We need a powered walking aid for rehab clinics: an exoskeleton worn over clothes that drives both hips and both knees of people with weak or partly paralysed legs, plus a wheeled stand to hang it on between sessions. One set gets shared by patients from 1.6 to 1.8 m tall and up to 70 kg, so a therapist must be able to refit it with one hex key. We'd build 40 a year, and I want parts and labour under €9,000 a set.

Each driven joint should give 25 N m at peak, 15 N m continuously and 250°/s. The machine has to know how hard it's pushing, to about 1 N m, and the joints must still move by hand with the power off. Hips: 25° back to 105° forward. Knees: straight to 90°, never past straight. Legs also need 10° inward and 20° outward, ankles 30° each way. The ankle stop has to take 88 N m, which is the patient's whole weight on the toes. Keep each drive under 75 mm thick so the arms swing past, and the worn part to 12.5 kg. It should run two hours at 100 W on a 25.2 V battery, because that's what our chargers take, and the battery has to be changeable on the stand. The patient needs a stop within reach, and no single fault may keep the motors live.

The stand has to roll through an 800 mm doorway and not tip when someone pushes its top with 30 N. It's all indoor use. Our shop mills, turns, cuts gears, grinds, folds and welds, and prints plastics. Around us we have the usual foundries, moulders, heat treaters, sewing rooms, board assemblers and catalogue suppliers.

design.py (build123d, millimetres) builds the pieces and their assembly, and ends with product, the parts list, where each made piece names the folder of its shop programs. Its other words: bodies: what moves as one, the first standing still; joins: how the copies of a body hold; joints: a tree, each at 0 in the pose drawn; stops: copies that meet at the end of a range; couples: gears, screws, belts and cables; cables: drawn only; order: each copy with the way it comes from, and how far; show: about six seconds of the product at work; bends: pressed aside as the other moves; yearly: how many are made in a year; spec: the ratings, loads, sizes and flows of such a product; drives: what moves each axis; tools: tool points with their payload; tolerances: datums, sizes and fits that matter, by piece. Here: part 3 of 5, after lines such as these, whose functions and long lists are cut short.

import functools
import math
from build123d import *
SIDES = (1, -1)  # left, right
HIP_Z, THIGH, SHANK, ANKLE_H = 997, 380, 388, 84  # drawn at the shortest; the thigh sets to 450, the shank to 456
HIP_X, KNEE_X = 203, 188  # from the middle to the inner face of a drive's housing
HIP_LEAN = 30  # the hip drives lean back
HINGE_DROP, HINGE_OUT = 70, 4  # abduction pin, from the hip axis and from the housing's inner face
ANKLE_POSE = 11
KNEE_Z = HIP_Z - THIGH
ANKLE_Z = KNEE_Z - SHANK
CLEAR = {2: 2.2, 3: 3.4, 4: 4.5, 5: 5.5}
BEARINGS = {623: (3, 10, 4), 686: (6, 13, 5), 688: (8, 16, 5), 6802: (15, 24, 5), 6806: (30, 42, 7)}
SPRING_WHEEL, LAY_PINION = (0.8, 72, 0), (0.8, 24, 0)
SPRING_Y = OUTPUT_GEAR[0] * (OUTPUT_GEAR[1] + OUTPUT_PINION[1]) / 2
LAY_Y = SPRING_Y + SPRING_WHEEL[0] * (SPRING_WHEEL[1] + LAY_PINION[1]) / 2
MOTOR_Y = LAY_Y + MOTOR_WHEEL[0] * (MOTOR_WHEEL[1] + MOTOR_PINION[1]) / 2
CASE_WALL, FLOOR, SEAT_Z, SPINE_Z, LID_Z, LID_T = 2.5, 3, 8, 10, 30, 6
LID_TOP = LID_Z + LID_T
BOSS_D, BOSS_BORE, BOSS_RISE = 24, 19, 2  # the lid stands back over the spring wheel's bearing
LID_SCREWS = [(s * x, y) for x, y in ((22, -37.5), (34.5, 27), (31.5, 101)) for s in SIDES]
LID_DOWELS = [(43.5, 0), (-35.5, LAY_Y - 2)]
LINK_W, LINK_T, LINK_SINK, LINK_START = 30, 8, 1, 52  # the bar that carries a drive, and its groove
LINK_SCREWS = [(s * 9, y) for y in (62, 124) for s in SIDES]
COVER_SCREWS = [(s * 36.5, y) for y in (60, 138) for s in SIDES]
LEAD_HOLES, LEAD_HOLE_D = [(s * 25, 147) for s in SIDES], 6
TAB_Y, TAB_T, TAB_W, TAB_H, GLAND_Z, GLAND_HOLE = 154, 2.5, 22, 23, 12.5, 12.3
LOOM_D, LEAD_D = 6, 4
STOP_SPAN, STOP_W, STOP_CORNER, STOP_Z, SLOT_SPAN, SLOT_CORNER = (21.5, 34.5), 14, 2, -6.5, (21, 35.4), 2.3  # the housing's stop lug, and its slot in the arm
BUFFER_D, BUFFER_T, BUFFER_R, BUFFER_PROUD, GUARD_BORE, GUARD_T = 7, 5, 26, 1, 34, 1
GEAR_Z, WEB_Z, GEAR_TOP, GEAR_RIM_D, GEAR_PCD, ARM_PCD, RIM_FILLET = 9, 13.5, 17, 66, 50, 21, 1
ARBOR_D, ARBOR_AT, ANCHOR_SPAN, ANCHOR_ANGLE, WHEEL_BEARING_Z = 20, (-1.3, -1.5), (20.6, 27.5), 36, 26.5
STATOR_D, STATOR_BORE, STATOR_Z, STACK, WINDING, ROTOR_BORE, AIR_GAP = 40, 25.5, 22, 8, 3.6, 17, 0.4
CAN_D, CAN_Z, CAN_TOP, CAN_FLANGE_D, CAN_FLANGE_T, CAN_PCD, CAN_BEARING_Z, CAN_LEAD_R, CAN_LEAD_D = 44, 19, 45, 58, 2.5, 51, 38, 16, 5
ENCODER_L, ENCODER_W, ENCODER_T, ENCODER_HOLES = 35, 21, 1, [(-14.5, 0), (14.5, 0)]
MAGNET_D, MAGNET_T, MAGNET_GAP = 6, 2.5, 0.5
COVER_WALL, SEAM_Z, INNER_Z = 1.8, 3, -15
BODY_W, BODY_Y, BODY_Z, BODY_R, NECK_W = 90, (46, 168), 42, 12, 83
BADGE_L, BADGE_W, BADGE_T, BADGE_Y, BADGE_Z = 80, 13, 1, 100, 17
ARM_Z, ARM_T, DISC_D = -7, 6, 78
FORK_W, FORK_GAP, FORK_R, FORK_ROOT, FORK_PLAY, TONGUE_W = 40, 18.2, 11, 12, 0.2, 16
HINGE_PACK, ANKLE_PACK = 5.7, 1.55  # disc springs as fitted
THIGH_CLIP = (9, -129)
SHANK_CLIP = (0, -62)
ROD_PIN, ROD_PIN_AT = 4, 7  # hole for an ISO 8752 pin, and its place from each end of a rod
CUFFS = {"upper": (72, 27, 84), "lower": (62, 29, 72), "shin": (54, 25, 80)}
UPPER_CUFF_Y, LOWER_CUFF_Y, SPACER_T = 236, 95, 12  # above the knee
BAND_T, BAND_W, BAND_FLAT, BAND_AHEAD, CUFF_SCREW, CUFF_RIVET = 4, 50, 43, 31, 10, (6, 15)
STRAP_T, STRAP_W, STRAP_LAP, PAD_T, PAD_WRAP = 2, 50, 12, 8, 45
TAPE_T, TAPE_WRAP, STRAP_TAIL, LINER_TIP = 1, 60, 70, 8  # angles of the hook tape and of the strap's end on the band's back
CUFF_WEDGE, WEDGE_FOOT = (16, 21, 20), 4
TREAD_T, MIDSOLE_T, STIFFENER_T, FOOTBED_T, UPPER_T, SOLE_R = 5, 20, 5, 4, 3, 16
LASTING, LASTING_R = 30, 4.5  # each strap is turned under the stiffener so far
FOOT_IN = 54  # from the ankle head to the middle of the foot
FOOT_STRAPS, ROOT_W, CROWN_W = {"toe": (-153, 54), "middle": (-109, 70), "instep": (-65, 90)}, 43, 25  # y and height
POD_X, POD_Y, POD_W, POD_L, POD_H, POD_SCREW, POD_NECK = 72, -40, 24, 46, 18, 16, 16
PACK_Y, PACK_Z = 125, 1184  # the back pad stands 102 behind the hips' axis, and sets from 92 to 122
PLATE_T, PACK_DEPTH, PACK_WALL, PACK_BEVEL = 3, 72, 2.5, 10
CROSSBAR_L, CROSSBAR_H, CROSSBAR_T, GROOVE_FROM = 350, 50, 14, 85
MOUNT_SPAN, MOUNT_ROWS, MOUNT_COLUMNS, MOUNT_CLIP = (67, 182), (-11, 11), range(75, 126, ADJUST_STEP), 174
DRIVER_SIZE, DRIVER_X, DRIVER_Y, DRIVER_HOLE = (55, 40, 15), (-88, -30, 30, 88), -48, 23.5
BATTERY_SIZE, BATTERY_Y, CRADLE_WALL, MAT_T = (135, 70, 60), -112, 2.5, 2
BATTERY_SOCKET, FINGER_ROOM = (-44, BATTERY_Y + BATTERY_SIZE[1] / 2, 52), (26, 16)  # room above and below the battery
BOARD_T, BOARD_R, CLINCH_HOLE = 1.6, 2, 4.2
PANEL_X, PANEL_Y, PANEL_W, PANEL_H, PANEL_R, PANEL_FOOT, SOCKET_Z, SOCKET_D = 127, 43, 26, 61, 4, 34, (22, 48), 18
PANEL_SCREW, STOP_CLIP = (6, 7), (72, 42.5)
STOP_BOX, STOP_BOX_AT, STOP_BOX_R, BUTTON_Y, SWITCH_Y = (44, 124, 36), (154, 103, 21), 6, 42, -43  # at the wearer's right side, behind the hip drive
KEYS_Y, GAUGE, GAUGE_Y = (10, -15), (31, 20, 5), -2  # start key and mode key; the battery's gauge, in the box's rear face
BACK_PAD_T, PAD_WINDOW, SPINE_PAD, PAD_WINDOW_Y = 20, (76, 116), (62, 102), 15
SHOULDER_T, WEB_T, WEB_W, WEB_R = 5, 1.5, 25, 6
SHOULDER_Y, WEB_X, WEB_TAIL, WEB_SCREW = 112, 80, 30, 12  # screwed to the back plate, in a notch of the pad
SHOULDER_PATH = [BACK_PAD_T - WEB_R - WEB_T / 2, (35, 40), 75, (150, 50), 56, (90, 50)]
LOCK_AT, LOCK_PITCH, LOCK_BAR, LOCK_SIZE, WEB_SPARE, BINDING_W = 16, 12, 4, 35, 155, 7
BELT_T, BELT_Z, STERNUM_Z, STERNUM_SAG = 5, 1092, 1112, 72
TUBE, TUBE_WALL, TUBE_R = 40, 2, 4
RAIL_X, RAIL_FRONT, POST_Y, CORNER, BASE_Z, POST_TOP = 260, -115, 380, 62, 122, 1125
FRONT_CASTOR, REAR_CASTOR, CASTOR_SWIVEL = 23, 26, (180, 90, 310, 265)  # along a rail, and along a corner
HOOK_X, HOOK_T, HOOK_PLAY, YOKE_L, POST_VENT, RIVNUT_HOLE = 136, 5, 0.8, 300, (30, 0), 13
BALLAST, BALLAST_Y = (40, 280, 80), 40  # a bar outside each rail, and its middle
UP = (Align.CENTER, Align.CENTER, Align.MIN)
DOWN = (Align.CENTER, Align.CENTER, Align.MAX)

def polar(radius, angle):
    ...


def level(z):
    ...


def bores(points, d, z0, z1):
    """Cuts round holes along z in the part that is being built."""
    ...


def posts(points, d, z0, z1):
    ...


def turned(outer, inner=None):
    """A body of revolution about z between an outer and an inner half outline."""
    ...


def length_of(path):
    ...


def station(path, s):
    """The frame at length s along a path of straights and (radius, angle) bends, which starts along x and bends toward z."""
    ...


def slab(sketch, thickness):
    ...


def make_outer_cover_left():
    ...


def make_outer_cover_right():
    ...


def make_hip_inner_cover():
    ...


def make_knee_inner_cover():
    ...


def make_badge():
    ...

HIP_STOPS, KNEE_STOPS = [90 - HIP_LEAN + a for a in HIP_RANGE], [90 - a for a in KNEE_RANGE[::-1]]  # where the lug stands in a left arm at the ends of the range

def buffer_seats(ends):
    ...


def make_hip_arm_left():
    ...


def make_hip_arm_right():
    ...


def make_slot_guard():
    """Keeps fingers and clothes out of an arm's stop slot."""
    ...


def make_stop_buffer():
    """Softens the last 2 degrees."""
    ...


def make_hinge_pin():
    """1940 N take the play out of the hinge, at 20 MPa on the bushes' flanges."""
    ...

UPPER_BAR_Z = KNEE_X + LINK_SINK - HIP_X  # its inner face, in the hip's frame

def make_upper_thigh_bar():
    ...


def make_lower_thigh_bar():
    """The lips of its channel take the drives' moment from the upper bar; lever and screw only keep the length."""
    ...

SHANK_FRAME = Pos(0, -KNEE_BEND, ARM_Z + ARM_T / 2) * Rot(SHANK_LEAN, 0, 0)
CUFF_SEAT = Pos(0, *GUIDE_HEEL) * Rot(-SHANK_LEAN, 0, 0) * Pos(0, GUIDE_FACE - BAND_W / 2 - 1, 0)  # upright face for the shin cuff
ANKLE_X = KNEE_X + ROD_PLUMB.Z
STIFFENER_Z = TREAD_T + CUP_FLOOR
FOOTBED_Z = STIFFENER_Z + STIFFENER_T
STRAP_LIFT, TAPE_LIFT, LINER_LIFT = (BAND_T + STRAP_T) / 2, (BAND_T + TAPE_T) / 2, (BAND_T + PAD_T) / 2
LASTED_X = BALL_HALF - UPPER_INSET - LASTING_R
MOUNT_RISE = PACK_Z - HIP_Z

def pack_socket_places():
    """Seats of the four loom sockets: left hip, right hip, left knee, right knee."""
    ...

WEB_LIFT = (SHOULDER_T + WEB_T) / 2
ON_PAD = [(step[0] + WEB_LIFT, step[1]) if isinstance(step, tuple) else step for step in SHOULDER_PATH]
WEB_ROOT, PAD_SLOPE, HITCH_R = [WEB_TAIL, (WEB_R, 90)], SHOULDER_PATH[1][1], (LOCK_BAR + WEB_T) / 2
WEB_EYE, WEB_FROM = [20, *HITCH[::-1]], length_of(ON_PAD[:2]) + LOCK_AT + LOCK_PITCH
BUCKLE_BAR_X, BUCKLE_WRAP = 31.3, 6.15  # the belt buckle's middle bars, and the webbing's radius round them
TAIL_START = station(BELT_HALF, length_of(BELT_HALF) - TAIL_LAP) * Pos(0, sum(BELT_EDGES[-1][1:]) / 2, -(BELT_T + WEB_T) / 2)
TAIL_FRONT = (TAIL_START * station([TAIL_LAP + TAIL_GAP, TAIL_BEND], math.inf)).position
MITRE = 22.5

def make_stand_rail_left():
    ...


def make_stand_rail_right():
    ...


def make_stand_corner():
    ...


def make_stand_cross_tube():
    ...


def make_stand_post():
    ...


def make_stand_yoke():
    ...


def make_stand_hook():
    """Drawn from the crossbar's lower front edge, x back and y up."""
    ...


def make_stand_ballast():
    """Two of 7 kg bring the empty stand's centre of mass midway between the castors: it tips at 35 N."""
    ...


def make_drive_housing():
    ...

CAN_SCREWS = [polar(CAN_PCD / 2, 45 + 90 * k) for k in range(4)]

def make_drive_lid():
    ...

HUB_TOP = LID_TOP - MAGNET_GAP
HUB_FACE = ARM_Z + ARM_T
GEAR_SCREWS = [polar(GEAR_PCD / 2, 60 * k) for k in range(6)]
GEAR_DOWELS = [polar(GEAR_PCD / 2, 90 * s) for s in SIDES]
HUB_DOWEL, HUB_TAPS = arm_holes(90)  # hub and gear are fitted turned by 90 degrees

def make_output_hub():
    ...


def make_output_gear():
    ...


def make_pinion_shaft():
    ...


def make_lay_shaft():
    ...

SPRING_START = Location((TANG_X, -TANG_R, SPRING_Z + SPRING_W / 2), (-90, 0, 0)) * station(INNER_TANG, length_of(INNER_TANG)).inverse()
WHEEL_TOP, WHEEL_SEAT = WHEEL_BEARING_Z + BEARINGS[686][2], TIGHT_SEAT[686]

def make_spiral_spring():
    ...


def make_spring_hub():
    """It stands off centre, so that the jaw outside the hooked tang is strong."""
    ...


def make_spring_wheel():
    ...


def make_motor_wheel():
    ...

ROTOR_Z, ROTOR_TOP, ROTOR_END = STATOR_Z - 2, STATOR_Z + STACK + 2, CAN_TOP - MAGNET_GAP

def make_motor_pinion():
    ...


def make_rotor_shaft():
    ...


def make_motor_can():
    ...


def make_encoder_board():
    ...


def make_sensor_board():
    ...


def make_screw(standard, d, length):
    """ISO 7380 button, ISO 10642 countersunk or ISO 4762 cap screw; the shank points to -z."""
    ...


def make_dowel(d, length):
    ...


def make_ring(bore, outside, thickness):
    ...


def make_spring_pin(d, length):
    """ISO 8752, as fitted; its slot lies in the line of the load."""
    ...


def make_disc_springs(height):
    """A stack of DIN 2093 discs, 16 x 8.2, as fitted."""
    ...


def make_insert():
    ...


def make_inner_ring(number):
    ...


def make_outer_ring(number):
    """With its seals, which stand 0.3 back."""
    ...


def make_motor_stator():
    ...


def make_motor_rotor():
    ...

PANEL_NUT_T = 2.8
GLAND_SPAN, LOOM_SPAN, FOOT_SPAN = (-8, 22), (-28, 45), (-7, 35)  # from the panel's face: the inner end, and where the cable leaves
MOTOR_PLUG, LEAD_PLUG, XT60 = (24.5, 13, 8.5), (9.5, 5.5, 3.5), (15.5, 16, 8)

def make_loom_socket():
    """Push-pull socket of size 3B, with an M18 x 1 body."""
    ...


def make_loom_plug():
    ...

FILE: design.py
def make_gland():
    with BuildPart() as gland:
        add(turned([(6, GLAND_SPAN[0]), (6, 5.5), (8.4, 5.5), (8.4, 16), (6, GLAND_SPAN[1])]))
        with BuildSketch():
            RegularPolygon(7.5, 6, major_radius=False)
        extrude(amount=3.5)
        bores([(0, 0)], LOOM_D, *GLAND_SPAN)
    return gland.part


def make_panel_nut(d, flats):
    with BuildSketch() as outline:
        RegularPolygon(flats / 2, 6, major_radius=False)
        Circle(d / 2, mode=Mode.SUBTRACT)
    return slab(outline.sketch, PANEL_NUT_T)


def make_wire_plug(length, width, height):
    """A keyed wire-to-wire pair, mated, with its latch."""
    with BuildPart() as plug:
        Box(length, width, height, align=UP)
        Box(length / 3, width / 3, height * 1.2, align=UP)
    return plug.part


def make_grommet():
    waist, lip = LEAD_HOLE_D / 2, LEAD_HOLE_D / 2 + 1.5
    return turned([(lip, -1.5), (lip, 0), (waist, 0), (waist, FLOOR), (lip, FLOOR), (lip, FLOOR + 1.5)], [(LEAD_D / 2, -1.5), (LEAD_D / 2, FLOOR + 1.5)])


CLIP_T = 1.2


def clip_eye(d):
    return Vector(d / 2 + 8, 0, d / 2 + CLIP_T)


def make_cable_clip(d):
    """P-clip: its screw stands at the origin, the cable runs along y."""
    eye = clip_eye(d)
    with BuildPart() as clip:
        with BuildSketch(Plane.XZ):
            with Locations((-4.5, 0)):
                Rectangle(eye.X + 4, 2 * CLIP_T, align=Align.MIN)
            with Locations((eye.X, eye.Z)):
                Circle(d / 2 + CLIP_T - 0.05)
                Circle(d / 2, mode=Mode.SUBTRACT)
        extrude(amount=5, both=True)
        bores([(0, 0)], 4.4, 0, 3)
    return clip.part


def make_cam_lever(stud):
    """Quick-release lever, drawn closed."""
    with BuildPart() as lever:
        posts([(0, 0)], 5, -stud, 0)
        posts([(0, 0)], 16, 0, 3)
        with BuildSketch(Plane.YZ):
            with Locations((0, 8)):
                Circle(6)
            with BuildLine(mode=Mode.PRIVATE) as handle:
                ThreePointArc((0, 11.5), (24, 13), (50, 8))
            SlotArc(handle.edges()[0], 4)
        extrude(amount=6, both=True)
    return lever.part


def make_ladder_lock():
    """The strap that is set turns round the bar at the origin, and its free end is pinched under the lip."""
    with BuildPart() as lock:
        with BuildSketch(level(-LOCK_BAR / 2)):
            RectangleRounded(LOCK_SIZE, LOCK_SIZE, 4)
        extrude(amount=7)
        fillet(lock.edges().group_by(Axis.Z)[-1], 1.5)
        with Locations((-7, 0)):
            Box(LOCK_SIZE, WEB_W + 2, 20, align=(Align.MIN, Align.CENTER, Align.CENTER), mode=Mode.SUBTRACT)
        Box(LOCK_SIZE, WEB_W + 2, LOCK_BAR, align=DOWN, mode=Mode.SUBTRACT)
        with Locations(*[Location((x, 0, 0), (90, 0, 0)) for x in (0, LOCK_PITCH)]):
            Cylinder(LOCK_BAR / 2, WEB_W + 2)
    return lock.part


def make_standoff(length):
    """M3, male below and female above."""
    with BuildPart() as standoff:
        with BuildSketch():
            RegularPolygon(2.75, 6, major_radius=False)
        extrude(amount=length)
        posts([(0, 0)], 3, -6, 0)
        bores([(0, 0)], 3, length - 5.2, length)
    return standoff.part


def make_rivet():
    grip = BAND_T + STRAP_T
    with BuildPart() as rivet:
        posts([(0, 0)], 5.2, 0, 1.8)
        posts([(0, 0)], 3, -grip, 0)
        posts([(0, 0)], 5.2, -grip - 1.8, -grip)
        fillet(rivet.edges().group_by(Axis.Z)[0] + rivet.edges().group_by(Axis.Z)[-1], 1.7)
    return rivet.part


def make_tapping_screw():
    return turned([(0.3, -13), (1.45, -10.7), (1.45, 0), (2.75, 0), (2.75, 1.4), (1.8, 2.4)])


def make_thumb_screw():
    with BuildPart() as screw:
        with BuildSketch():
            Circle(6)
            with PolarLocations(6.2, 16):
                Circle(0.6, mode=Mode.SUBTRACT)
        extrude(amount=5)
        posts([(0, 0)], 3, -8, 0)
    return screw.part


def make_servo_driver():
    length, width, height = DRIVER_SIZE
    with BuildPart() as driver:
        Box(length, width, 3, align=UP)
        Box(length - 16, width, height - 4, align=UP)
        with GridLocations(0, width - 8, 1, 2):  # plugs for power and motor, and for signals
            Box(length - 22, 7, height, align=UP)
        bores([(s * DRIVER_HOLE, 0) for s in SIDES], CLEAR[3], 0, 3)
    return driver.part


def make_controller():
    with BuildPart() as controller:
        add(make_sensor_board())
        with Locations((0, 0, BOARD_T)):
            Box(40, 36, 3, align=UP)
            with GridLocations(5.5, 0, 8, 1):  # heat sink
                Box(1.5, 36, 11, align=UP)
        with Locations((40, 0, BOARD_T), (-40, 0, BOARD_T)):  # headers
            Box(9, 44, 9, align=UP)
    return controller.part


def make_battery():
    with BuildPart() as battery:
        with BuildSketch():
            RectangleRounded(*BATTERY_SIZE[:2], 6)
        extrude(amount=BATTERY_SIZE[2])
        fillet(battery.edges().group_by(Axis.Z)[-1], 3)
        with Locations((BATTERY_SOCKET[0], BATTERY_SIZE[1] / 2, BATTERY_SOCKET[2] - 3 - MAT_T)):  # XT60 socket
            Box(*XT60, mode=Mode.SUBTRACT)
    return battery.part


def belt_size(half):
    """A half of the 38 mm buckle, which has the shape of the 25 mm one."""
    with BuildPart() as part:
        add(half)
        scale(by=1.5, about=(0, 0, 0))
    return part.part


CASTOR_D = 75  # wheel diameter
CASTOR_W = 25  # tread width
CASTOR_H = 100  # height from the floor to the head's top
CASTOR_OFF = 30  # axle's distance from the swivel axis
CASTOR_HEAD = 44  # swivel head diameter
CASTOR_CUP = 5  # height of the head's fixed cup
CASTOR_T = 2.5  # sheet thickness of the fork
CASTOR_KING = 12  # diameter of the king pin
CASTOR_STEM = 10  # stem diameter, 0 for a bolt hole
CASTOR_STEML = 25  # stem length above the head, 0 for a bolt hole
CASTOR_PITCH = 1.5  # thread pitch, 0 for a plain stem or a bolt hole
CASTOR_HOLE = 0  # bolt hole through the head, 0 for a stem
CASTOR_HUB = 29  # room between the fork's legs, the hub's length
CASTOR_AXLE = 8  # axle diameter
CASTOR_BRAKE = 1  # 1 with a brake pedal, 0 without
CASTOR_REACH = 79.5  # farthest reach behind the swivel axis: the wheel or the pedal

def make_castor_head():
    down = (Align.CENTER, Align.CENTER, Align.MAX)
    with BuildPart() as head:
        Cylinder(CASTOR_HEAD / 2, CASTOR_CUP, align=down)
        fillet(head.edges().sort_by(Axis.Z)[-1], CASTOR_CUP * 0.5)
        Cylinder(CASTOR_KING / 2, CASTOR_CUP + CASTOR_T + 2.4, align=down)
        with Locations((0, 0, -CASTOR_CUP - CASTOR_T - 0.4)):
            Cylinder(CASTOR_KING / 2 + 2.5, 2, align=down)  # the king pin's riveted end, under the fork
        if CASTOR_HOLE:
            Cylinder(CASTOR_HOLE / 2, 3 * CASTOR_H, mode=Mode.SUBTRACT)
        else:
            Cylinder(CASTOR_STEM / 2, CASTOR_STEML, align=(Align.CENTER, Align.CENTER, Align.MIN))
            chamfer(head.edges().sort_by(Axis.Z)[-1], 1)
            if not CASTOR_PITCH:  # groove of the spring ring
                with Locations((0, 0, CASTOR_STEML * 0.7)):
                    Torus(CASTOR_STEM / 2 + 0.4, 1, mode=Mode.SUBTRACT)
    return head.part


def make_castor_fork():
    top = -CASTOR_CUP - 0.2
    axle = CASTOR_D / 2 - CASTOR_H
    with BuildPart() as fork:
        with BuildSketch(Plane.XY.offset(top)):
            Circle(CASTOR_HEAD / 2)
            Rectangle(CASTOR_HEAD * 0.7, CASTOR_HUB + 2 * CASTOR_T)
        extrude(amount=-CASTOR_T)
        for s in (-1, 1):  # the legs trail back to the axle
            with BuildSketch(Plane.XZ.offset(s * (CASTOR_HUB + CASTOR_T) / 2)):
                with Locations((0, top - CASTOR_T / 2)):
                    Rectangle(CASTOR_HEAD * 0.7, CASTOR_T)
                with Locations((CASTOR_OFF, axle)):
                    Circle(CASTOR_AXLE * 1.3)
                make_hull()
            extrude(amount=CASTOR_T / 2, both=True)
        if CASTOR_BRAKE:  # the pedal lies over the wheel, drawn released
            with BuildSketch(Plane.XZ):
                with Locations((CASTOR_OFF, axle)):
                    Circle(CASTOR_D / 2 + 4.5)
                    Circle(CASTOR_D / 2 + 2, mode=Mode.SUBTRACT)
                    with Locations((0, CASTOR_D / 2)):
                        Rectangle(CASTOR_D * 0.54, CASTOR_D * 0.3, mode=Mode.INTERSECT)
                with Locations((CASTOR_REACH, axle + CASTOR_D * 0.42 + 1.5)):
                    Rectangle(CASTOR_REACH - CASTOR_OFF - CASTOR_D * 0.25, 3, align=(Align.MAX, Align.MIN))
            extrude(amount=CASTOR_HUB / 2, both=True)
        with Locations(Location((CASTOR_OFF, 0, axle), (90, 0, 0))):
            Cylinder(CASTOR_AXLE / 2, CASTOR_HUB + 2 * CASTOR_T)
            Cylinder(CASTOR_AXLE * 0.85, CASTOR_HUB + 2 * CASTOR_T + CASTOR_AXLE * 0.8)  # axle heads
            Cylinder(CASTOR_AXLE * 0.85, CASTOR_HUB, mode=Mode.SUBTRACT)
            Cylinder(CASTOR_AXLE / 2, CASTOR_HUB)
        Cylinder(CASTOR_KING / 2 + 0.1, 2 * (CASTOR_CUP + CASTOR_T + 0.2), mode=Mode.SUBTRACT)
    return fork.part


def make_castor_wheel():
    with BuildPart() as wheel:
        with Locations(Location((CASTOR_OFF, 0, CASTOR_D / 2 - CASTOR_H), (90, 0, 0))):
            Cylinder(CASTOR_D / 2, CASTOR_W)
            fillet(wheel.edges().filter_by(GeomType.CIRCLE), CASTOR_W * 0.2)
            Cylinder(CASTOR_D * 0.37, CASTOR_W, mode=Mode.SUBTRACT)
            Cylinder(CASTOR_D * 0.37, CASTOR_W * 0.5)  # the wheel's web, set in from the tread
            Cylinder(CASTOR_AXLE * 1.15, CASTOR_HUB - 0.4)
            Cylinder(CASTOR_AXLE / 2 + 0.1, CASTOR_HUB, mode=Mode.SUBTRACT)
    return wheel.part


CAP_A = 40  # tube outside, longer side or diameter
CAP_B = 40  # tube outside, shorter side or diameter
CAP_ROUND = 0  # 1 for a round tube, 0 for a square or flat one
CAP_R = 4  # corner radius of the tube, outside
CAP_WALL = 2  # wall of the tube
CAP_CAP = 0  # 1 for a cap over the tube, 0 for a plug inside
CAP_HEAD = 5  # thickness of the end that shows
CAP_DEEP = 13  # depth in the tube, or length over it
CAP_SKIN = 1.6  # wall thickness of the plug's sleeve or of the cap


def cap_helper(inset, z, height):
    """A slice of the tube's outline, set in by inset."""
    with BuildPart() as slice:
        with BuildSketch(Plane.XY.offset(z)):
            if CAP_ROUND:
                Circle(CAP_A / 2 - inset)
            else:
                RectangleRounded(CAP_A - 2 * inset, CAP_B - 2 * inset, max(CAP_R - inset, 0.5))
        extrude(amount=height)
    return slice.part


def make_cap_plug():
    with BuildPart() as plug:
        if CAP_CAP:  # a soft sleeve, closed at the end
            add(cap_helper(-CAP_SKIN, -CAP_DEEP, CAP_DEEP + CAP_HEAD))
            fillet(plug.faces().sort_by(Axis.Z)[-1].edges(), CAP_SKIN * 0.8)
            add(cap_helper(0, -CAP_DEEP, CAP_DEEP), mode=Mode.SUBTRACT)
        else:
            add(cap_helper(0, 0, CAP_HEAD))
            fillet(plug.faces().sort_by(Axis.Z)[-1].edges(), CAP_HEAD * 0.4)
            sleeve = CAP_WALL + 1.2  # the ribs fill the room between sleeve and tube
            add(cap_helper(sleeve, -CAP_DEEP, CAP_DEEP))
            for k in range(4):
                add(cap_helper(CAP_WALL, -CAP_DEEP * (k + 1) / 4.6, 0.9))
            add(cap_helper(sleeve + CAP_SKIN, -CAP_DEEP, CAP_DEEP), mode=Mode.SUBTRACT)
    return plug.part


RIVNUT_D = 10  # thread
RIVNUT_BODY = 12.9  # body diameter
RIVNUT_HEAD = 19  # head diameter
RIVNUT_HT = 2  # head thickness
RIVNUT_L = 22  # whole length before setting
RIVNUT_TL = 10  # threaded length, at the far end
RIVNUT_NECK = 11  # bore of the thin-walled neck


def make_rivnut_nut():
    with BuildPart() as nut:
        Cylinder(RIVNUT_HEAD / 2, RIVNUT_HT, align=(Align.CENTER, Align.CENTER, Align.MIN))
        Cylinder(RIVNUT_BODY / 2, RIVNUT_L - RIVNUT_HT, align=(Align.CENTER, Align.CENTER, Align.MAX))
        chamfer(nut.faces().sort_by(Axis.Z)[0].edges(), 0.4)
        with Locations((0, 0, (RIVNUT_HT - RIVNUT_L) / 2 - 0.3)):
            with PolarLocations(RIVNUT_BODY / 2, 24):  # straight knurl
                Box(0.3, 0.06 * RIVNUT_BODY, RIVNUT_L - RIVNUT_HT - 0.6, mode=Mode.SUBTRACT)
        Cylinder(RIVNUT_D / 2, 3 * RIVNUT_L, mode=Mode.SUBTRACT)
        with Locations((0, 0, RIVNUT_HT - RIVNUT_L + RIVNUT_TL)):  # the neck that folds
            Cylinder(RIVNUT_NECK / 2, RIVNUT_L, align=(Align.CENTER, Align.CENTER, Align.MIN), mode=Mode.SUBTRACT)
    return nut.part


ROLL_D = ROD_PIN  # nominal diameter: that of the drilled hole
ROLL_L = 16  # length
ROLL_WALL = 0.8  # wall thickness
ROLL_CHAMFER = 0.75  # length of the tapered ends
ROLL_SLOT = 0.48  # slot width, fitted


def make_roll_pin():
    with BuildPart() as pin:
        with Locations((0, 0, -ROLL_L / 2)):
            Cylinder(ROLL_D / 2, ROLL_L)
            chamfer(pin.edges().filter_by(GeomType.CIRCLE), ROLL_CHAMFER, 0.5 * ROLL_WALL)
            Cylinder(ROLL_D / 2 - ROLL_WALL, ROLL_L, mode=Mode.SUBTRACT)
        with Locations((0, -ROLL_D / 2, -ROLL_L / 2)):
            Box(ROLL_SLOT, ROLL_D, ROLL_L, mode=Mode.SUBTRACT)
    return pin.part


BUSH_BORE = 8  # shaft diameter
BUSH_OD = 10  # housing bore
BUSH_L = 5.5  # length in all, flange included
BUSH_FLANGE = 15  # flange diameter
BUSH_WALL = 1.0  # wall and flange thickness
BUSH_CH = 0.6  # length of the 20 degree lead-in outside


def make_bush_bush():
    lead = BUSH_CH * math.tan(math.radians(20))
    with BuildPart() as bush:
        with Locations((0, 0, BUSH_WALL - BUSH_L)):
            Cylinder(BUSH_OD / 2, BUSH_L, align=(Align.CENTER, Align.CENTER, Align.MIN))
        chamfer(bush.edges().filter_by(GeomType.CIRCLE).sort_by(Axis.Z)[0], BUSH_CH, lead, reference=bush.faces().filter_by(GeomType.CYLINDER)[0])
        Cylinder(BUSH_FLANGE / 2, BUSH_WALL, align=(Align.CENTER, Align.CENTER, Align.MIN))
        Cylinder(BUSH_BORE / 2, 3 * BUSH_L, mode=Mode.SUBTRACT)
        fillet(bush.edges().filter_by(GeomType.CIRCLE).group_by(Axis.Z)[-1].sort_by(SortBy.RADIUS)[0], 0.9 * BUSH_WALL)  # the bend
        with Locations((0, -BUSH_FLANGE / 2, 0)):
            Box(0.1 + 0.008 * BUSH_OD, BUSH_FLANGE, 3 * BUSH_L, mode=Mode.SUBTRACT)  # the joint
    return bush.part


ESTOP_D = 16  # threaded body in the hole
ESTOP_COLLAR = 20  # collar diameter
ESTOP_COLLAR_H = 5  # collar height
ESTOP_HEAD = 30  # mushroom head diameter
ESTOP_HEAD_H = 14  # head height
ESTOP_RISE = 27  # head's top above the panel, without a key
ESTOP_TRAVEL = 4  # travel to the latch
ESTOP_KEY_D = 0  # lock barrel in the head, 0 for twist release
ESTOP_PANEL = 2  # panel thickness that it is drawn for
ESTOP_MAX_PANEL = 3.5  # thickest panel
ESTOP_NUT = 20  # fixing ring diameter
ESTOP_NUT_H = 4  # fixing ring height
ESTOP_DEEP = 28  # depth behind the panel's front, without solder tabs
ESTOP_BLOCK_W = 8.8  # width of one contact block
ESTOP_BLOCK_L = 17.8  # length of the contact blocks
ESTOP_BLOCKS = 2  # contact blocks side by side
ESTOP_SCREW = 0  # head of a terminal screw, turned from behind (0: solder tabs)
ESTOP_TERM_W = 2.8  # solder tab's width (0: screw terminals)
ESTOP_TERM_T = 0.5  # solder tab's thickness
ESTOP_TERM_L = 6  # solder tab's length


def make_estop_body():
    with BuildPart() as body:
        Cylinder(ESTOP_COLLAR / 2, ESTOP_COLLAR_H, align=(Align.CENTER, Align.CENTER, Align.MIN))
        fillet(body.edges().group_by(Axis.Z)[-1], 1.2)
        Cylinder(ESTOP_D / 2, ESTOP_MAX_PANEL + ESTOP_NUT_H + 2, rotation=(180, 0, 0), align=(Align.CENTER, Align.CENTER, Align.MIN))
        with Locations((0, 0, ESTOP_COLLAR_H)):
            Cylinder(0.41 * ESTOP_D + 0.15, 2 * ESTOP_TRAVEL + 2, mode=Mode.SUBTRACT)  # the head's stem slides here
    return body.part


def make_estop_head():
    with BuildPart() as head:
        with Locations((0, 0, ESTOP_RISE - ESTOP_HEAD_H / 2)):
            Cylinder(ESTOP_HEAD / 2, ESTOP_HEAD_H)
        fillet(head.edges().group_by(Axis.Z)[-1], 0.5 * ESTOP_HEAD_H)
        fillet(head.edges().group_by(Axis.Z)[0], 1.5)
        with Locations((0, 0, ESTOP_COLLAR_H - 0.8)):
            Cylinder(0.41 * ESTOP_D, ESTOP_RISE - ESTOP_COLLAR_H - 2, align=(Align.CENTER, Align.CENTER, Align.MIN))
        if ESTOP_KEY_D:
            with Locations((0, 0, ESTOP_RISE - 1)):
                Cylinder(ESTOP_KEY_D / 2, 5, align=(Align.CENTER, Align.CENTER, Align.MIN))
            with Locations((0, 0, ESTOP_RISE + 4)):
                Box(2, 0.55 * ESTOP_KEY_D, 6, mode=Mode.SUBTRACT)  # keyway
        else:
            with BuildSketch(Plane.XY.offset(ESTOP_RISE)):  # arrows that show the way to turn
                for a in (0, 120, 240):
                    SlotArc(CenterArc((0, 0), 0.19 * ESTOP_HEAD, a, 60), 0.035 * ESTOP_HEAD)
                    with Locations(Location((0.19 * ESTOP_HEAD * math.cos(math.radians(a)), 0.19 * ESTOP_HEAD * math.sin(math.radians(a)), 0), (0, 0, a + 30))):
                        RegularPolygon(0.07 * ESTOP_HEAD, 3)
            extrude(amount=-0.7, mode=Mode.SUBTRACT)
    return head.part


def make_estop_nut():
    with BuildPart() as nut:
        with Locations((0, 0, -ESTOP_PANEL - ESTOP_NUT_H / 2)):
            Cylinder(ESTOP_NUT / 2, ESTOP_NUT_H)
            with PolarLocations(ESTOP_NUT / 2, 12):
                Cylinder(0.05 * ESTOP_NUT, ESTOP_NUT_H, mode=Mode.SUBTRACT)
            Cylinder(ESTOP_D / 2, ESTOP_NUT_H, mode=Mode.SUBTRACT)
    return nut.part


def make_estop_contacts():
    top = -ESTOP_MAX_PANEL - ESTOP_NUT_H - 2
    with BuildPart() as contacts:
        with Locations((0, 0, top - 3)):
            Box(ESTOP_COLLAR, ESTOP_COLLAR, 6)  # coupling on the body's end
        fillet(contacts.edges().filter_by(Axis.Z), 2)
        with Locations((0, 0, (top - 6 - ESTOP_DEEP) / 2)):
            with GridLocations(ESTOP_BLOCK_W, 0, ESTOP_BLOCKS, 1):
                Box(ESTOP_BLOCK_W - 0.3, ESTOP_BLOCK_L, ESTOP_DEEP + top - 6)
        if ESTOP_SCREW:
            with GridLocations(ESTOP_BLOCK_W, ESTOP_BLOCK_L, ESTOP_BLOCKS, 2):
                with Locations((0, 0, 8 - ESTOP_DEEP)):
                    Box(4.5, 12, 4.5, mode=Mode.SUBTRACT)  # the wire goes in at the block's end
            with GridLocations(ESTOP_BLOCK_W, ESTOP_BLOCK_L - 10, ESTOP_BLOCKS, 2):
                with Locations((0, 0, -ESTOP_DEEP)):
                    Cylinder(ESTOP_SCREW / 2 + 0.5, 6, mode=Mode.SUBTRACT)
                with Locations((0, 0, 2.2 - ESTOP_DEEP)):
                    Cylinder(ESTOP_SCREW / 2, 2.4)  # terminal screw, sunk
                with Locations((0, 0, 1 - ESTOP_DEEP)):
                    Box(ESTOP_SCREW, 1, 1.6, mode=Mode.SUBTRACT)
        else:
            with Locations((0, 0, -ESTOP_DEEP - ESTOP_TERM_L / 2)):
                with GridLocations(ESTOP_BLOCK_W, ESTOP_BLOCK_L - 1.6 * ESTOP_TERM_W, ESTOP_BLOCKS, 2):
                    Box(ESTOP_TERM_W, ESTOP_TERM_T, ESTOP_TERM_L)
    return contacts.part


KEY_BARREL = 16  # barrel thread, major diameter
KEY_HEAD = 18  # head diameter
KEY_HEAD_H = 2  # head height
KEY_BUTTON = 12  # button diameter
KEY_RAISE = 0.3  # how far the button stands above the head
KEY_TRAVEL = 2.5  # button travel
KEY_THREAD_L = 15  # threaded length behind the panel's front
KEY_DEPTH = 26  # depth behind the panel's front, without the tabs
KEY_TABS = [(-4, 0), (0, 0), (4, 0), (0, -4), (0, 4)]  # common, closed and open contact; the lamp's minus and plus
KEY_TAB_L = 7  # tab length
KEY_NUT = 18  # nut across flats
KEY_PANEL = 2  # panel thickness for which the nut is drawn
KEY_RING = [14.4]  # diameter of the light ring, on lit sizes


def make_key_body():
    with BuildPart() as body:
        with Locations((0, 0, KEY_HEAD_H / 2)):
            Cylinder(KEY_HEAD / 2, KEY_HEAD_H)
        chamfer(body.edges().sort_by(Axis.Z)[-1], 0.8)
        with Locations((0, 0, -KEY_THREAD_L / 2)):
            Cylinder(KEY_BARREL / 2, KEY_THREAD_L)
        with Locations((0, 0, -KEY_DEPTH / 2)):
            Cylinder(KEY_BARREL / 2 - 1, KEY_DEPTH)  # plastic switch block
        with Locations(*[(x, y, -KEY_DEPTH - KEY_TAB_L / 2) for x, y in KEY_TABS]):
            Box(0.5, 2.2 if KEY_BARREL < 14 else 2.8, KEY_TAB_L)
        with Locations(*[Location((x, y, -KEY_DEPTH - KEY_TAB_L + 2), (0, 90, 0)) for x, y in KEY_TABS]):
            Cylinder(0.6, 1, mode=Mode.SUBTRACT)
        for ring in KEY_RING:  # light ring round the button
            with Locations((0, 0, KEY_HEAD_H)):
                Cylinder(ring / 2, 0.5, mode=Mode.SUBTRACT)
        with Locations((0, 0, KEY_HEAD_H - 2.6 - KEY_TRAVEL)):
            Cylinder(KEY_BUTTON / 2 + 0.1, 9, align=(Align.CENTER, Align.CENTER, Align.MIN), mode=Mode.SUBTRACT)
    return body.part


def make_key_button():
    with BuildPart() as button:
        with Locations((0, 0, KEY_HEAD_H - 2.5)):
            Cylinder(KEY_BUTTON / 2, 2.5 + KEY_RAISE, align=(Align.CENTER, Align.CENTER, Align.MIN))
        fillet(button.edges().sort_by(Axis.Z)[-1], 0.25)
    return button.part


def make_key_nut():
    with BuildPart() as nut:
        with BuildSketch(Plane.XY.offset(-KEY_PANEL)):
            RegularPolygon(KEY_NUT / 2, 6, major_radius=False)
            Circle(KEY_BARREL / 2 + 0.04, mode=Mode.SUBTRACT)
        extrude(amount=-3)
    return nut.part


def make_battery_gauge():
    with BuildPart() as gauge:
        Box(*GAUGE, align=UP)
        with Locations((0, 0, GAUGE[2])):
            with GridLocations(5, 0, 5, 1):  # its lit bars
                Box(3.5, 12, 0.6, mode=Mode.SUBTRACT)
    return gauge.part


ROCKER_HOLE = 23  # hole in the panel
ROCKER_BEZEL = 26  # bezel's diameter
ROCKER_LIP = 2.2  # bezel's height above the panel
ROCKER_PANEL_MIN = 0.8  # thinnest panel
ROCKER_PANEL_MAX = 2.5  # thickest panel
ROCKER_DEPTH = 17  # body behind the panel's front, without terminals
ROCKER_BALL = 19.2  # rocker's diameter
ROCKER_TIP = 10  # rocker's tilt to either side
ROCKER_TABS = [(0, -3.5), (0, 3.5)]  # terminals' places
ROCKER_TAB = 6.3  # terminals' width
ROCKER_TAB_T = 0.8  # terminals' thickness
ROCKER_TAB_L = 8  # terminals' length


def make_rocker_body():
    r, down = ROCKER_HOLE / 2 - 0.15, (Align.CENTER, Align.CENTER, Align.MAX)
    with BuildPart() as body:
        Cylinder(ROCKER_BEZEL / 2, ROCKER_LIP, align=(Align.CENTER, Align.CENTER, Align.MIN))
        fillet(body.edges().group_by(Axis.Z)[-1], ROCKER_LIP / 2)
        Cylinder(r, ROCKER_DEPTH, align=down)
        with BuildSketch(Plane.XZ):
            for s in (-1, 1):
                with BuildLine():
                    Polyline((s * (r - 1), -ROCKER_PANEL_MIN), (s * (r + 0.15), -ROCKER_PANEL_MIN), (s * (r + 0.9), -ROCKER_PANEL_MAX - 0.4), (s * (r - 0.2), -ROCKER_DEPTH + 1), (s * (r - 1), -ROCKER_DEPTH + 1), close=True)
                make_face()
        extrude(amount=2.5, both=True)  # sprung wings: their slope grips the hole's back edge at any panel thickness
        Sphere(ROCKER_BALL / 2 + 0.2, mode=Mode.SUBTRACT)  # the seat that the rocker tips in
        with Locations(*[(x, y, 0.5 - ROCKER_DEPTH) for x, y in ROCKER_TABS]):
            Box(ROCKER_TAB, ROCKER_TAB_T, ROCKER_TAB_L + 0.5, align=down)
        with Locations(*[Location((x, y, 3 - ROCKER_DEPTH - ROCKER_TAB_L), (90, 0, 0)) for x, y in ROCKER_TABS]):
            Cylinder(ROCKER_TAB / 6, 2, mode=Mode.SUBTRACT)
    return body.part


def make_rocker_rocker():
    r, up = ROCKER_BALL / 2, ROCKER_LIP - 0.2
    with BuildPart() as rocker:
        with Locations(Location((0, 0, 0), (ROCKER_TIP, 0, 0))):
            Sphere(r)  # a ball cut to a rocker, so that it tips in its seat without a gap
            with Locations((0, 0, -r / 2)):
                Box(2 * r, 2 * r, r, align=(Align.CENTER, Align.CENTER, Align.MAX), mode=Mode.SUBTRACT)
            for side, align in ((1, Align.MIN), (-1, Align.MAX)):
                with Locations(Location((0, 0, up), (side * ROCKER_TIP, 0, 0))):
                    Box(3 * r, 3 * r, 2 * r, align=(Align.CENTER, align, Align.MIN), mode=Mode.SUBTRACT)
            with Locations(Location((0, 0, up), (ROCKER_TIP, 0, 0))):
                with Locations((0, r / 2, 0)):
                    Box(r / 12, r / 3, 0.4, mode=Mode.SUBTRACT)  # I
            with Locations(Location((0, 0, up), (-ROCKER_TIP, 0, 0))):
                with Locations((0, -r / 2, 0)):
                    Torus(r / 6, r / 24, mode=Mode.SUBTRACT)  # O
    return rocker.part


BUCKLE_STRAP = 25  # width of the strap
BUCKLE_W = 31  # width
BUCKLE_H = 8  # thickness
BUCKLE_L = 49  # length, closed
BUCKLE_SOCKET = 31  # length of the socket
BUCKLE_SLOT = 3.5  # length of a strap slot
BUCKLE_BAR = 3.2  # width of a strap bar
BUCKLE_WALL = 1.4  # wall over the prongs
BUCKLE_RING = 6  # length of the socket's closed mouth


def make_buckle_socket():
    deep = BUCKLE_SOCKET - 1.6 * BUCKLE_BAR - BUCKLE_SLOT  # the pocket for the prongs
    with BuildPart() as socket:
        with BuildSketch():
            with Locations((-BUCKLE_SOCKET / 2, 0)):
                RectangleRounded(BUCKLE_SOCKET, BUCKLE_W, 0.1 * BUCKLE_W)
            for side in (-1, 1):  # bays where fingers reach the prongs
                with Locations((-BUCKLE_RING - 0.45 * (deep - BUCKLE_RING), side * BUCKLE_W * 0.62)):
                    Ellipse(0.42 * (deep - BUCKLE_RING), 0.27 * BUCKLE_W, mode=Mode.SUBTRACT)
        extrude(amount=BUCKLE_H)
        with BuildSketch(Plane.XZ):  # side view: thinner towards the strap
            Polygon((0, 0), (0, BUCKLE_H), (-deep * 0.7, BUCKLE_H), (-BUCKLE_SOCKET, 0.72 * BUCKLE_H), (-BUCKLE_SOCKET, 0.28 * BUCKLE_H), (-deep * 0.7, 0), align=None)
        extrude(amount=BUCKLE_W, both=True, mode=Mode.INTERSECT)
        fillet(socket.faces().sort_by(Axis.Z)[-1].edges() + socket.faces().sort_by(Axis.Z)[0].edges(), 0.06 * BUCKLE_H)
        with Locations((-deep / 2, 0, BUCKLE_H / 2)):
            Box(deep, 0.84 * BUCKLE_W, BUCKLE_H - 2 * BUCKLE_WALL, mode=Mode.SUBTRACT)
        with Locations((-BUCKLE_RING - 0.43 * (deep - BUCKLE_RING), 0, BUCKLE_H / 2)):  # the windows at the sides
            Box(0.86 * (deep - BUCKLE_RING), BUCKLE_W + 1, BUCKLE_H - 2 * BUCKLE_WALL, mode=Mode.SUBTRACT)
        with Locations((-BUCKLE_SOCKET + BUCKLE_BAR + BUCKLE_SLOT / 2, 0)):
            Box(BUCKLE_SLOT, BUCKLE_STRAP + 1, 3 * BUCKLE_H, mode=Mode.SUBTRACT)
    return socket.part


def make_belt_socket():
    """The belt's buckle is set from both sides, so its socket ends in the same bars as its plug."""
    deep = BUCKLE_SOCKET - 1.6 * BUCKLE_BAR - BUCKLE_SLOT
    with BuildPart() as bars:
        add(make_buckle_plug(), rotation=(0, 0, 180))
        split(bisect_by=Plane.YZ.offset(-0.1), keep=Keep.BOTTOM)
    with BuildPart() as socket:
        add(make_buckle_socket())
        split(bisect_by=Plane.YZ.offset(-deep - 1), keep=Keep.TOP)
        with Locations((-deep, 0)):
            add(bars.part)
    return belt_size(socket.part)


def make_buckle_plug():
    tip, base = BUCKLE_SOCKET - 1.6 * BUCKLE_BAR - BUCKLE_SLOT - 1, BUCKLE_L - BUCKLE_SOCKET
    arm, thick = 0.42 * BUCKLE_W - 0.2, 0.09 * BUCKLE_W
    with BuildPart() as plug:
        with BuildSketch(Plane.XY.offset(BUCKLE_WALL + 0.2)):
            for side in (-1, 1):  # prongs, each with a shoulder behind the socket's mouth
                with BuildLine():
                    Polyline((1, side * (arm - thick)), (1, side * arm), (-BUCKLE_RING - 0.2, side * arm), (-BUCKLE_RING - 0.2, side * BUCKLE_W / 2))
                    Spline((-BUCKLE_RING - 0.2, side * BUCKLE_W / 2), (-0.5 * (BUCKLE_RING + tip), side * 0.47 * BUCKLE_W), (-tip, side * 0.24 * BUCKLE_W))
                    Polyline((-tip, side * 0.24 * BUCKLE_W), (-tip, side * 0.17 * BUCKLE_W), (-0.5 * (BUCKLE_RING + tip), side * (arm - thick)), (1, side * (arm - thick)))
                make_face()
            with Locations((1 - tip * 0.42, 0)):
                Rectangle(tip * 0.84, 0.12 * BUCKLE_W)  # the guide between them
        extrude(amount=BUCKLE_H - 2 * BUCKLE_WALL - 0.4)
        with BuildSketch(Plane.XZ):  # side view of the half that stays outside
            Polygon((0.1, 0), (0.1, BUCKLE_H), (0.2 * base, BUCKLE_H), (base, 0.7 * BUCKLE_H), (base, 0.3 * BUCKLE_H), (0.2 * base, 0), align=None)
        extrude(amount=BUCKLE_W / 2, both=True)
        fillet(plug.edges().group_by(Axis.X)[-1].filter_by(Axis.Z), 0.1 * BUCKLE_W)
        with Locations(*[(base - BUCKLE_BAR - BUCKLE_SLOT / 2 - k * (BUCKLE_BAR + BUCKLE_SLOT), 0) for k in (0, 1)]):
            Box(BUCKLE_SLOT, BUCKLE_STRAP + 1, 3 * BUCKLE_H, mode=Mode.SUBTRACT)
    return plug.part


# ---- Frames
def side_frame(side, x, z):
    return Location(Plane((side * x, 0, z), x_dir=(0, side, 0), z_dir=(side, 0, 0)))


def frame(origin, x_dir, z_dir):
    return Location(Plane(origin, x_dir=x_dir, z_dir=z_dir))


def by_middle(path):
    """Puts the middle of a strip at the origin."""
    return station(path, length_of(path) / 2).inverse()


FLIP = Rot(180, 0, 0)
HIPS = [side_frame(s, HIP_X, HIP_Z) for s in SIDES]
KNEES = [side_frame(s, KNEE_X, KNEE_Z) for s in SIDES]
DRIVES = [hip * Rot(0, 0, -s * HIP_LEAN) for s, hip in zip(SIDES, HIPS)] + KNEES  # left hip, right hip, left knee, right knee
BUFFERS = [joint * Pos(s * x, y) for pair, ends in ((HIPS, HIP_STOPS), (KNEES, KNEE_STOPS)) for s, joint in zip(SIDES, pair) for x, y in buffer_seats(ends)]
SHANKS = [knee * SHANK_FRAME for knee in KNEES]
HEADS = [side_frame(s, ANKLE_X, ANKLE_Z) for s in SIDES]
ANKLES = [head * Rot(0, 0, -s * ANKLE_POSE) for s, head in zip(SIDES, HEADS)]
HINGES = [frame((s * (HIP_X + HINGE_OUT), 0, HIP_Z - HINGE_DROP), (1, 0, 0), (0, 1, 0)) for s in SIDES]
FEET = [Pos(s * (ANKLE_X - FOOT_IN), 0, ANKLE_Z) * Rot(-ANKLE_POSE, 0, 0) * Pos(0, 0, -ANKLE_H) for s in SIDES]
PODS = [foot * Location((s * POD_X, POD_Y, FOOTBED_Z), (0, 0, 90 - 90 * s)) for s, foot in zip(SIDES, FEET)]
PACK = frame((0, PACK_Y, PACK_Z), (-1, 0, 0), (0, 1, 0))
BACK_Y = PACK_Y - PLATE_T - BACK_PAD_T
SHOULDERS = frame((0, BACK_Y + SHOULDER_PATH[0], PACK_Z + SHOULDER_Y + SHOULDER_T / 2), (0, -1, 0), (0, 0, -1))
BELT = frame((0, BACK_Y - WEB_T - BELT_T / 2, BELT_Z), (1, 0, 0), (0, -1, 0))
SHIN_SEAT = (SHANKS[0] * CUFF_SEAT).position
CUFF_SEATS = {"upper": (KNEE_X + ARM_Z, KNEE_Z + UPPER_CUFF_Y), "lower": (KNEE_X + ARM_Z - SPACER_T, KNEE_Z + LOWER_CUFF_Y), "shin": (SHIN_SEAT.X, SHIN_SEAT.Z)}
PAD_SHIFT = {"upper": (0, 0), "lower": (0, 0), "shin": (7, -11)}  # the shin's liner stands higher than its pad
BANDS = {cuff: [frame((s * (x - BAND_T / 2), -BAND_AHEAD, z), (0, 1, 0), (-s, 0, 0)) for s in SIDES] for cuff, (x, z) in CUFF_SEATS.items()}
STRAPS = {cuff: [band * Location((STRAP_LAP, 0, -STRAP_LIFT), (0, 0, 180)) for band in bands] for cuff, bands in BANDS.items()}
LINERS = {cuff: [Pos(0, 0, PAD_SHIFT[cuff][0]) * band * Pos(BAND_FLAT, 0, LINER_LIFT) for band in bands] for cuff, bands in BANDS.items()}
PADS = {cuff: [Pos(0, 0, PAD_SHIFT[cuff][1]) * strap * station([STRAP_LAP, (CUFFS[cuff][0] + STRAP_LIFT, 90 - PAD_WRAP)], math.inf) * Pos(0, 0, (STRAP_T + PAD_T) / 2) for strap in straps] for cuff, straps in STRAPS.items()}
TAPES = {cuff: [band * station([BAND_FLAT, (CUFFS[cuff][0], 90 - TAPE_WRAP)], math.inf) * Pos(0, 0, -TAPE_LIFT) for band in bands] for cuff, bands in BANDS.items()}
WEDGES = [frame((s * CUFF_SEATS["upper"][0], -s * CUFF_WEDGE[2] / 2, CUFF_SEATS["upper"][1] - BAND_W / 2), (-s, 0, 0), (0, s, 0)) for s in SIDES]
CASTOR_IN, CASTOR_BACK = polar(REAR_CASTOR, 2 * MITRE)
CASTORS = [Pos(s * x, y, BASE_Z - TUBE / 2 - RIVNUT_HT) for x, y in ((RAIL_X, RAIL_FRONT + FRONT_CASTOR), (RAIL_X - CASTOR_IN, POST_Y - CORNER + CASTOR_BACK)) for s in SIDES]
FORKS = [castor * Rot(0, 0, swivel) for castor, swivel in zip(CASTORS, CASTOR_SWIVEL)]
OUTPUTS = [drive * Rot(0, 0, 90) for drive in DRIVES]  # each shaft is turned so that its teeth mesh
SPRINGS = [drive * Location((0, SPRING_Y, 0), (0, 0, 90)) for drive in DRIVES]
LAYS = [drive * Location((0, LAY_Y, 0), (0, 0, 90 + 180 / LAY_PINION[1])) for drive in DRIVES]
ROTORS = [drive * Location((0, MOTOR_Y, 0), (0, 0, 90)) for drive in DRIVES]
MOTORS = [drive * Pos(0, MOTOR_Y) for drive in DRIVES]
ENCODERS = [drive * Pos(0, y, z) for drive in DRIVES for y, z in ((0, LID_TOP), (MOTOR_Y, CAN_TOP))]
GLANDS = [drive * Location((0, TAB_Y + TAB_T, GLAND_Z), (-90, 0, 0)) for drive in DRIVES]
SOCKETS = [PACK * place for place in pack_socket_places()]
LEAD_ENTRIES = [knee * Pos(*hole) for knee, hole in zip(KNEES, LEAD_HOLES)]
MOTOR_PLUG_Y, LEAD_PLUG_AT = TAB_Y - 0.5, (22, 158)
FOOT_SOCKETS = [pod * Pos(0, 0, POD_H) for pod in PODS]
LOOM_CLIPS = [hip * Location((s * x, y, z), (0, 0, 90 - 90 * s)) for x, y, z in ((MOUNT_CLIP, MOUNT_RISE, LINK_SINK), (*THIGH_CLIP, UPPER_BAR_Z + LINK_T)) for s, hip in zip(SIDES, HIPS)]
LEAD_CLIPS = [knee * Location((*SHANK_CLIP, ARM_Z), (0, 0, 90 - 90 * s)) * FLIP for s, knee in zip(SIDES, KNEES)]
OUTER_ROOTS, INNER_ROOTS = ({strap: [foot * frame((edge * s * (LASTED_X - LASTING), y, STIFFENER_Z - UPPER_T / 2), (edge * s, 0, 0), (0, 0, 1)) for s, foot in zip(SIDES, FEET)]
                             for strap, (y, _) in FOOT_STRAPS.items()} for edge in SIDES)
OVER_PADS = SHOULDERS * Pos(0, 0, -WEB_LIFT)
ANCHORS = [OVER_PADS * Pos(0, -s * WEB_X) * station(WEB_ROOT, math.inf).inverse() for s in SIDES]
WEBBING = OVER_PADS * station(ON_PAD, WEB_FROM) * station(WEB_EYE, math.inf).inverse()
CHEST_Y = (OVER_PADS * station(ON_PAD[:4], math.inf)).position.Y - WEB_T / 2
BUCKLE_MIDDLE = BUCKLE_SOCKET - BUCKLE_L / 2
CHEST_BUCKLE = frame((BUCKLE_MIDDLE, CHEST_Y - WEB_T + 1.6, STERNUM_Z - STERNUM_SAG), (1, 0, 0), (0, -1, 0))
BELT_TAILS = [BELT * TAIL_START, BELT * Pos(0, 2 * TAIL_FRONT.Y) * Rot(0, 0, 180) * TAIL_START]
BELT_BUCKLE = BELT * Pos(BUCKLE_BAR_X - 1.5 * (BUCKLE_L - BUCKLE_SOCKET - 1.5 * BUCKLE_BAR - BUCKLE_SLOT), TAIL_FRONT.Y, TAIL_FRONT.Z + BUCKLE_WRAP - 1.5 * BUCKLE_H / 2)
STAND_PLUGS = [frame((s * RAIL_X, RAIL_FRONT, BASE_Z), (1, 0, 0), (0, -1, 0)) for s in SIDES] + [frame((s * YOKE_L / 2, POST_Y, POST_TOP + TUBE / 2), (0, 1, 0), (s, 0, 0)) for s in SIDES]
STOP_PLACE = HIPS[1] * Pos(-STOP_BOX_AT[0], *STOP_BOX_AT[1:])
STOP_BUTTON, MAIN_SWITCH, STOP_LID = STOP_PLACE * Pos(0, BUTTON_Y), STOP_PLACE * Pos(0, SWITCH_Y), STOP_PLACE * Pos(0, 0, -STOP_BOX[2] - PLATE_T)
KEYS = [STOP_PLACE * Pos(0, y) for y in KEYS_Y]
PACK_CLIP = PACK * Location((*STOP_CLIP, 0), (0, 0, -90))
ALL_BANDS = [band for bands in BANDS.values() for band in bands]


def at(frames, piece, z=0, points=((0, 0),), turn=Location()):
    """Copies of a piece in each frame, at each of the points and the height z."""
    return [place * Pos(x, y, z) * turn * piece for place in frames for x, y in points]


# Screws by their job: standard, thread and length. All that go into metal get medium thread lock; where the name says so, they come coated with it.
SCREWS = {
    "Gear screw": (10642, 4, 8), "Lid screw": (10642, 3, 12), "Can screw": (7380, 3, 8), "Encoder screw": (4762, 2, 5), "Cover screw": (7380, 3, 10),
    "Link screw": (7380, 5, 16), "Arm screw": (7380, 4, 12), "Thigh screw": (7380, 5, 14), "Cuff screw with thread lock": (10642, 4, 14), "Spacer screw": (10642, 4, 25),
    "Guide screw with thread lock": (7380, 5, 20), "Clamp screw": (7380, 4, 12), "Ankle screw with thread lock": (7380, 5, 8), "Stirrup screw": (10642, 4, 10),
    "Clip screw": (7380, 4, 8), "Mount screw": (7380, 5, 14), "Width screw": (7380, 5, 14), "Crossbar screw with thread lock": (7380, 5, 14), "Driver screw": (7380, 3, 6),
    "Board screw": (7380, 3, 6), "Cradle screw": (10642, 3, 6), "Case screw": (7380, 3, 8), "Webbing screw": (7380, 4, 8), "Hinge screw with thread lock": (7380, 5, 8),
    "Panel screw": (7380, 4, 6), "Stop box screw": (7380, 4, 10),
}


def screw(job):
    return make_screw(*SCREWS[job])


if __name__ == "__main__":
    assembly = Compound(children=[
        Location((RAIL_X, RAIL_FRONT, BASE_Z), (0, 0, 90)) * make_stand_rail_left(),  # Stand rail left-1
        Location((-RAIL_X, RAIL_FRONT, BASE_Z), (0, 0, 90)) * make_stand_rail_right(),  # Stand rail right-1
        *at([Location((RAIL_X, POST_Y - CORNER, BASE_Z), (0, 0, 135)), Location((CORNER - RAIL_X, POST_Y, BASE_Z), (0, 0, 225))], make_stand_corner()),  # Stand corner
        Location((RAIL_X - CORNER, POST_Y, BASE_Z), (0, 0, 180)) * make_stand_cross_tube(),  # Stand cross tube-1
        frame((0, POST_Y, BASE_Z + TUBE / 2), (0, 0, 1), (0, 1, 0)) * make_stand_post(),  # Stand post-1
        Pos(-YOKE_L / 2, POST_Y, POST_TOP + TUBE / 2) * make_stand_yoke(),  # Stand yoke-1
        *at([frame((s * HOOK_X - HOOK_T / 2, PACK_Y, PACK_Z - CROSSBAR_H / 2), (0, 1, 0), (1, 0, 0)) for s in SIDES], make_stand_hook()),  # Stand hook
        *at([Pos(s * (RAIL_X + TUBE / 2 + BALLAST[0] / 2), BALLAST_Y, BASE_Z - TUBE / 2) for s in SIDES], make_stand_ballast()),  # Stand ballast
        *at(STAND_PLUGS, make_cap_plug()),  # Tube plug
        *at(CASTORS, make_rivnut_nut(), RIVNUT_HT, turn=FLIP),  # Rivet nut
        *at(CASTORS, make_castor_head()),  # Castor head
        *at(FORKS, make_castor_fork()),  # Castor fork
        *at(FORKS, make_castor_wheel()),  # Castor wheel

        *at(DRIVES, make_drive_housing()),  # Drive housing
        *at(DRIVES, make_drive_lid()),  # Drive lid

        *at(DRIVES, make_dowel(3, 10), LID_Z - 5.5, LID_DOWELS),  # Lid dowel
        *at(DRIVES, screw("Lid screw"), LID_TOP, LID_SCREWS),  # Lid screw
        *at(BUFFERS, make_stop_buffer(), STOP_Z),  # Stop buffer
        *at(OUTPUTS, make_output_hub()),  # Output hub
        *at(OUTPUTS, make_output_gear()),  # Output gear
        *at(OUTPUTS, screw("Gear screw"), GEAR_TOP, GEAR_SCREWS),  # Gear screw
        *at(OUTPUTS, make_spring_pin(4, 8), GEAR_Z, GEAR_DOWELS),  # Gear dowel
        *at(OUTPUTS, make_spring_pin(4, 10), HUB_FACE - 4.5, HUB_DOWEL, Rot(0, 0, 90)),  # Arm dowel
        *at(OUTPUTS, make_slot_guard(), ARM_Z - GUARD_T),  # Slot guard
        *at(OUTPUTS, screw("Arm screw"), ARM_Z, HUB_TAPS, FLIP),  # Arm screw
        *at(OUTPUTS, make_dowel(MAGNET_D, MAGNET_T), HUB_TOP - MAGNET_T),  # Joint magnet
        *at(OUTPUTS, make_outer_ring(6806), SEAT_Z - BEARINGS[6806][2]),  # Output bearing outer
        *at(OUTPUTS, make_inner_ring(6806), SEAT_Z - BEARINGS[6806][2]),  # Output bearing inner
        *at(OUTPUTS, make_outer_ring(6802), LID_Z),  # Hub bearing outer
        *at(OUTPUTS, make_inner_ring(6802), LID_Z),  # Hub bearing inner
        *at(SPRINGS, make_pinion_shaft()),  # Pinion shaft
        *at(SPRINGS, make_spring_hub()),  # Spring hub
        *at(SPRINGS, make_spiral_spring(), turn=SPRING_START),  # Spiral spring
        *at(SPRINGS, make_spring_wheel()),  # Spring wheel
        *at(SPRINGS, make_ring(6.1, 8, 0.5), WHEEL_TOP),  # Wheel shim
        *at(SPRINGS, make_outer_ring(688), FLOOR),  # Pinion bearing outer
        *at(SPRINGS, make_inner_ring(688), FLOOR),  # Pinion bearing inner
        *at(SPRINGS, make_outer_ring(686), WHEEL_BEARING_Z),  # Wheel bearing outer
        *at(SPRINGS, make_inner_ring(686), WHEEL_BEARING_Z),  # Wheel bearing inner
        *at(SPRINGS, make_outer_ring(686), LID_Z + BOSS_RISE),  # Pinion lid bearing outer
        *at(SPRINGS, make_inner_ring(686), LID_Z + BOSS_RISE),  # Pinion lid bearing inner
        *at(LAYS, make_lay_shaft()),  # Lay shaft
        *at(LAYS, make_motor_wheel()),  # Motor wheel
        *at(LAYS, make_outer_ring(686), FLOOR),  # Lay bearing outer
        *at(LAYS, make_inner_ring(686), FLOOR),  # Lay bearing inner
        *at(LAYS, make_outer_ring(686), LID_Z),  # Lay lid bearing outer
        *at(LAYS, make_inner_ring(686), LID_Z),  # Lay lid bearing inner
        *at(ROTORS, make_rotor_shaft()),  # Rotor shaft
        *at(ROTORS, make_motor_pinion()),  # Motor pinion
        *at(ROTORS, make_motor_rotor(), ROTOR_Z),  # Motor rotor
        *at(ROTORS, make_dowel(MAGNET_D, MAGNET_T), ROTOR_END - MAGNET_T),  # Rotor magnet
        *at(ROTORS, make_outer_ring(623), SEAT_Z - BEARINGS[623][2]),  # Nose bearing outer
        *at(ROTORS, make_inner_ring(623), SEAT_Z - BEARINGS[623][2]),  # Nose bearing inner
        *at(ROTORS, make_outer_ring(688), CAN_BEARING_Z),  # Tail bearing outer
        *at(ROTORS, make_inner_ring(688), CAN_BEARING_Z),  # Tail bearing inner
        *at(MOTORS, make_motor_can()),  # Motor can
        *at(MOTORS, make_ring(3, CAN_LEAD_D, 8.5), CAN_TOP - 8.5, [(0, CAN_LEAD_R)]),  # Lead grommet
        *at(MOTORS, make_motor_stator(), STATOR_Z),  # Motor stator
        *at(MOTORS, screw("Can screw"), LID_TOP + CAN_FLANGE_T, CAN_SCREWS),  # Can screw
        *at(ENCODERS, make_encoder_board()),  # Encoder board
        *at(ENCODERS, screw("Encoder screw"), ENCODER_T, ENCODER_HOLES),  # Encoder screw
        *at(GLANDS, make_gland()),  # Loom gland
        *at(GLANDS, make_panel_nut(12, 15), -TAB_T - PANEL_NUT_T),  # Gland nut
        *at(DRIVES, make_wire_plug(*MOTOR_PLUG), TAB_H, [(0, MOTOR_PLUG_Y)]),  # Motor plug
        *at([knee * Pos(s * LEAD_PLUG_AT[0], LEAD_PLUG_AT[1]) for s, knee in zip(SIDES, KNEES)], make_wire_plug(*LEAD_PLUG), FLOOR),  # Foot lead plug
        *at(LEAD_ENTRIES, make_grommet()),  # Foot lead grommet
        *at(SOCKETS, make_loom_socket()),  # Loom socket
        *at(SOCKETS, make_panel_nut(SOCKET_D, 22), -PLATE_T - PANEL_NUT_T),  # Loom socket nut
        *at(SOCKETS, make_loom_plug()),  # Loom plug
        *at(DRIVES, screw("Link screw"), ARM_Z, LINK_SCREWS, FLIP),  # Link screw
        *at(DRIVES[::2], make_outer_cover_left()),  # Outer cover left
        *at(DRIVES[1::2], make_outer_cover_right()),  # Outer cover right
        *at(DRIVES[:2], make_hip_inner_cover()),  # Hip inner cover
        *at(DRIVES[2:], make_knee_inner_cover()),  # Knee inner cover
        *at([drive * frame((-s * (BODY_W / 2 - BADGE_T), BADGE_Y, BADGE_Z), (0, 1, 0), (-s, 0, 0)) for s, drive in zip(SIDES * 2, DRIVES)], make_badge()),  # Badge
        *at(DRIVES, make_insert(), SEAM_Z, COVER_SCREWS, FLIP),  # Cover insert
        *at(DRIVES, screw("Cover screw"), -3, COVER_SCREWS, FLIP),  # Cover screw

        HIPS[0] * make_hip_arm_left(),  # Hip arm left-1
        HIPS[1] * make_hip_arm_right(),  # Hip arm right-1
        *at(HINGES, make_hinge_pin()),  # Hinge pin
        *at(HINGES, make_disc_springs(HINGE_PACK), FORK_W / 2),  # Hinge disc spring
        *at(HINGES, make_ring(5.3, 15, 1.2), FORK_W / 2 + HINGE_PACK),  # Hinge washer
        *at(HINGES, screw("Hinge screw with thread lock"), FORK_W / 2 + HINGE_PACK + 1.2),  # Hinge screw with thread lock
        *at([hinge * turn for hinge in HINGES for turn in (Location(), FLIP)], make_bush_bush(), TONGUE_W / 2),  # Hinge bush
        *at(HIPS, make_upper_thigh_bar()),  # Upper thigh bar
        *at(KNEES, make_lower_thigh_bar()),  # Lower thigh bar
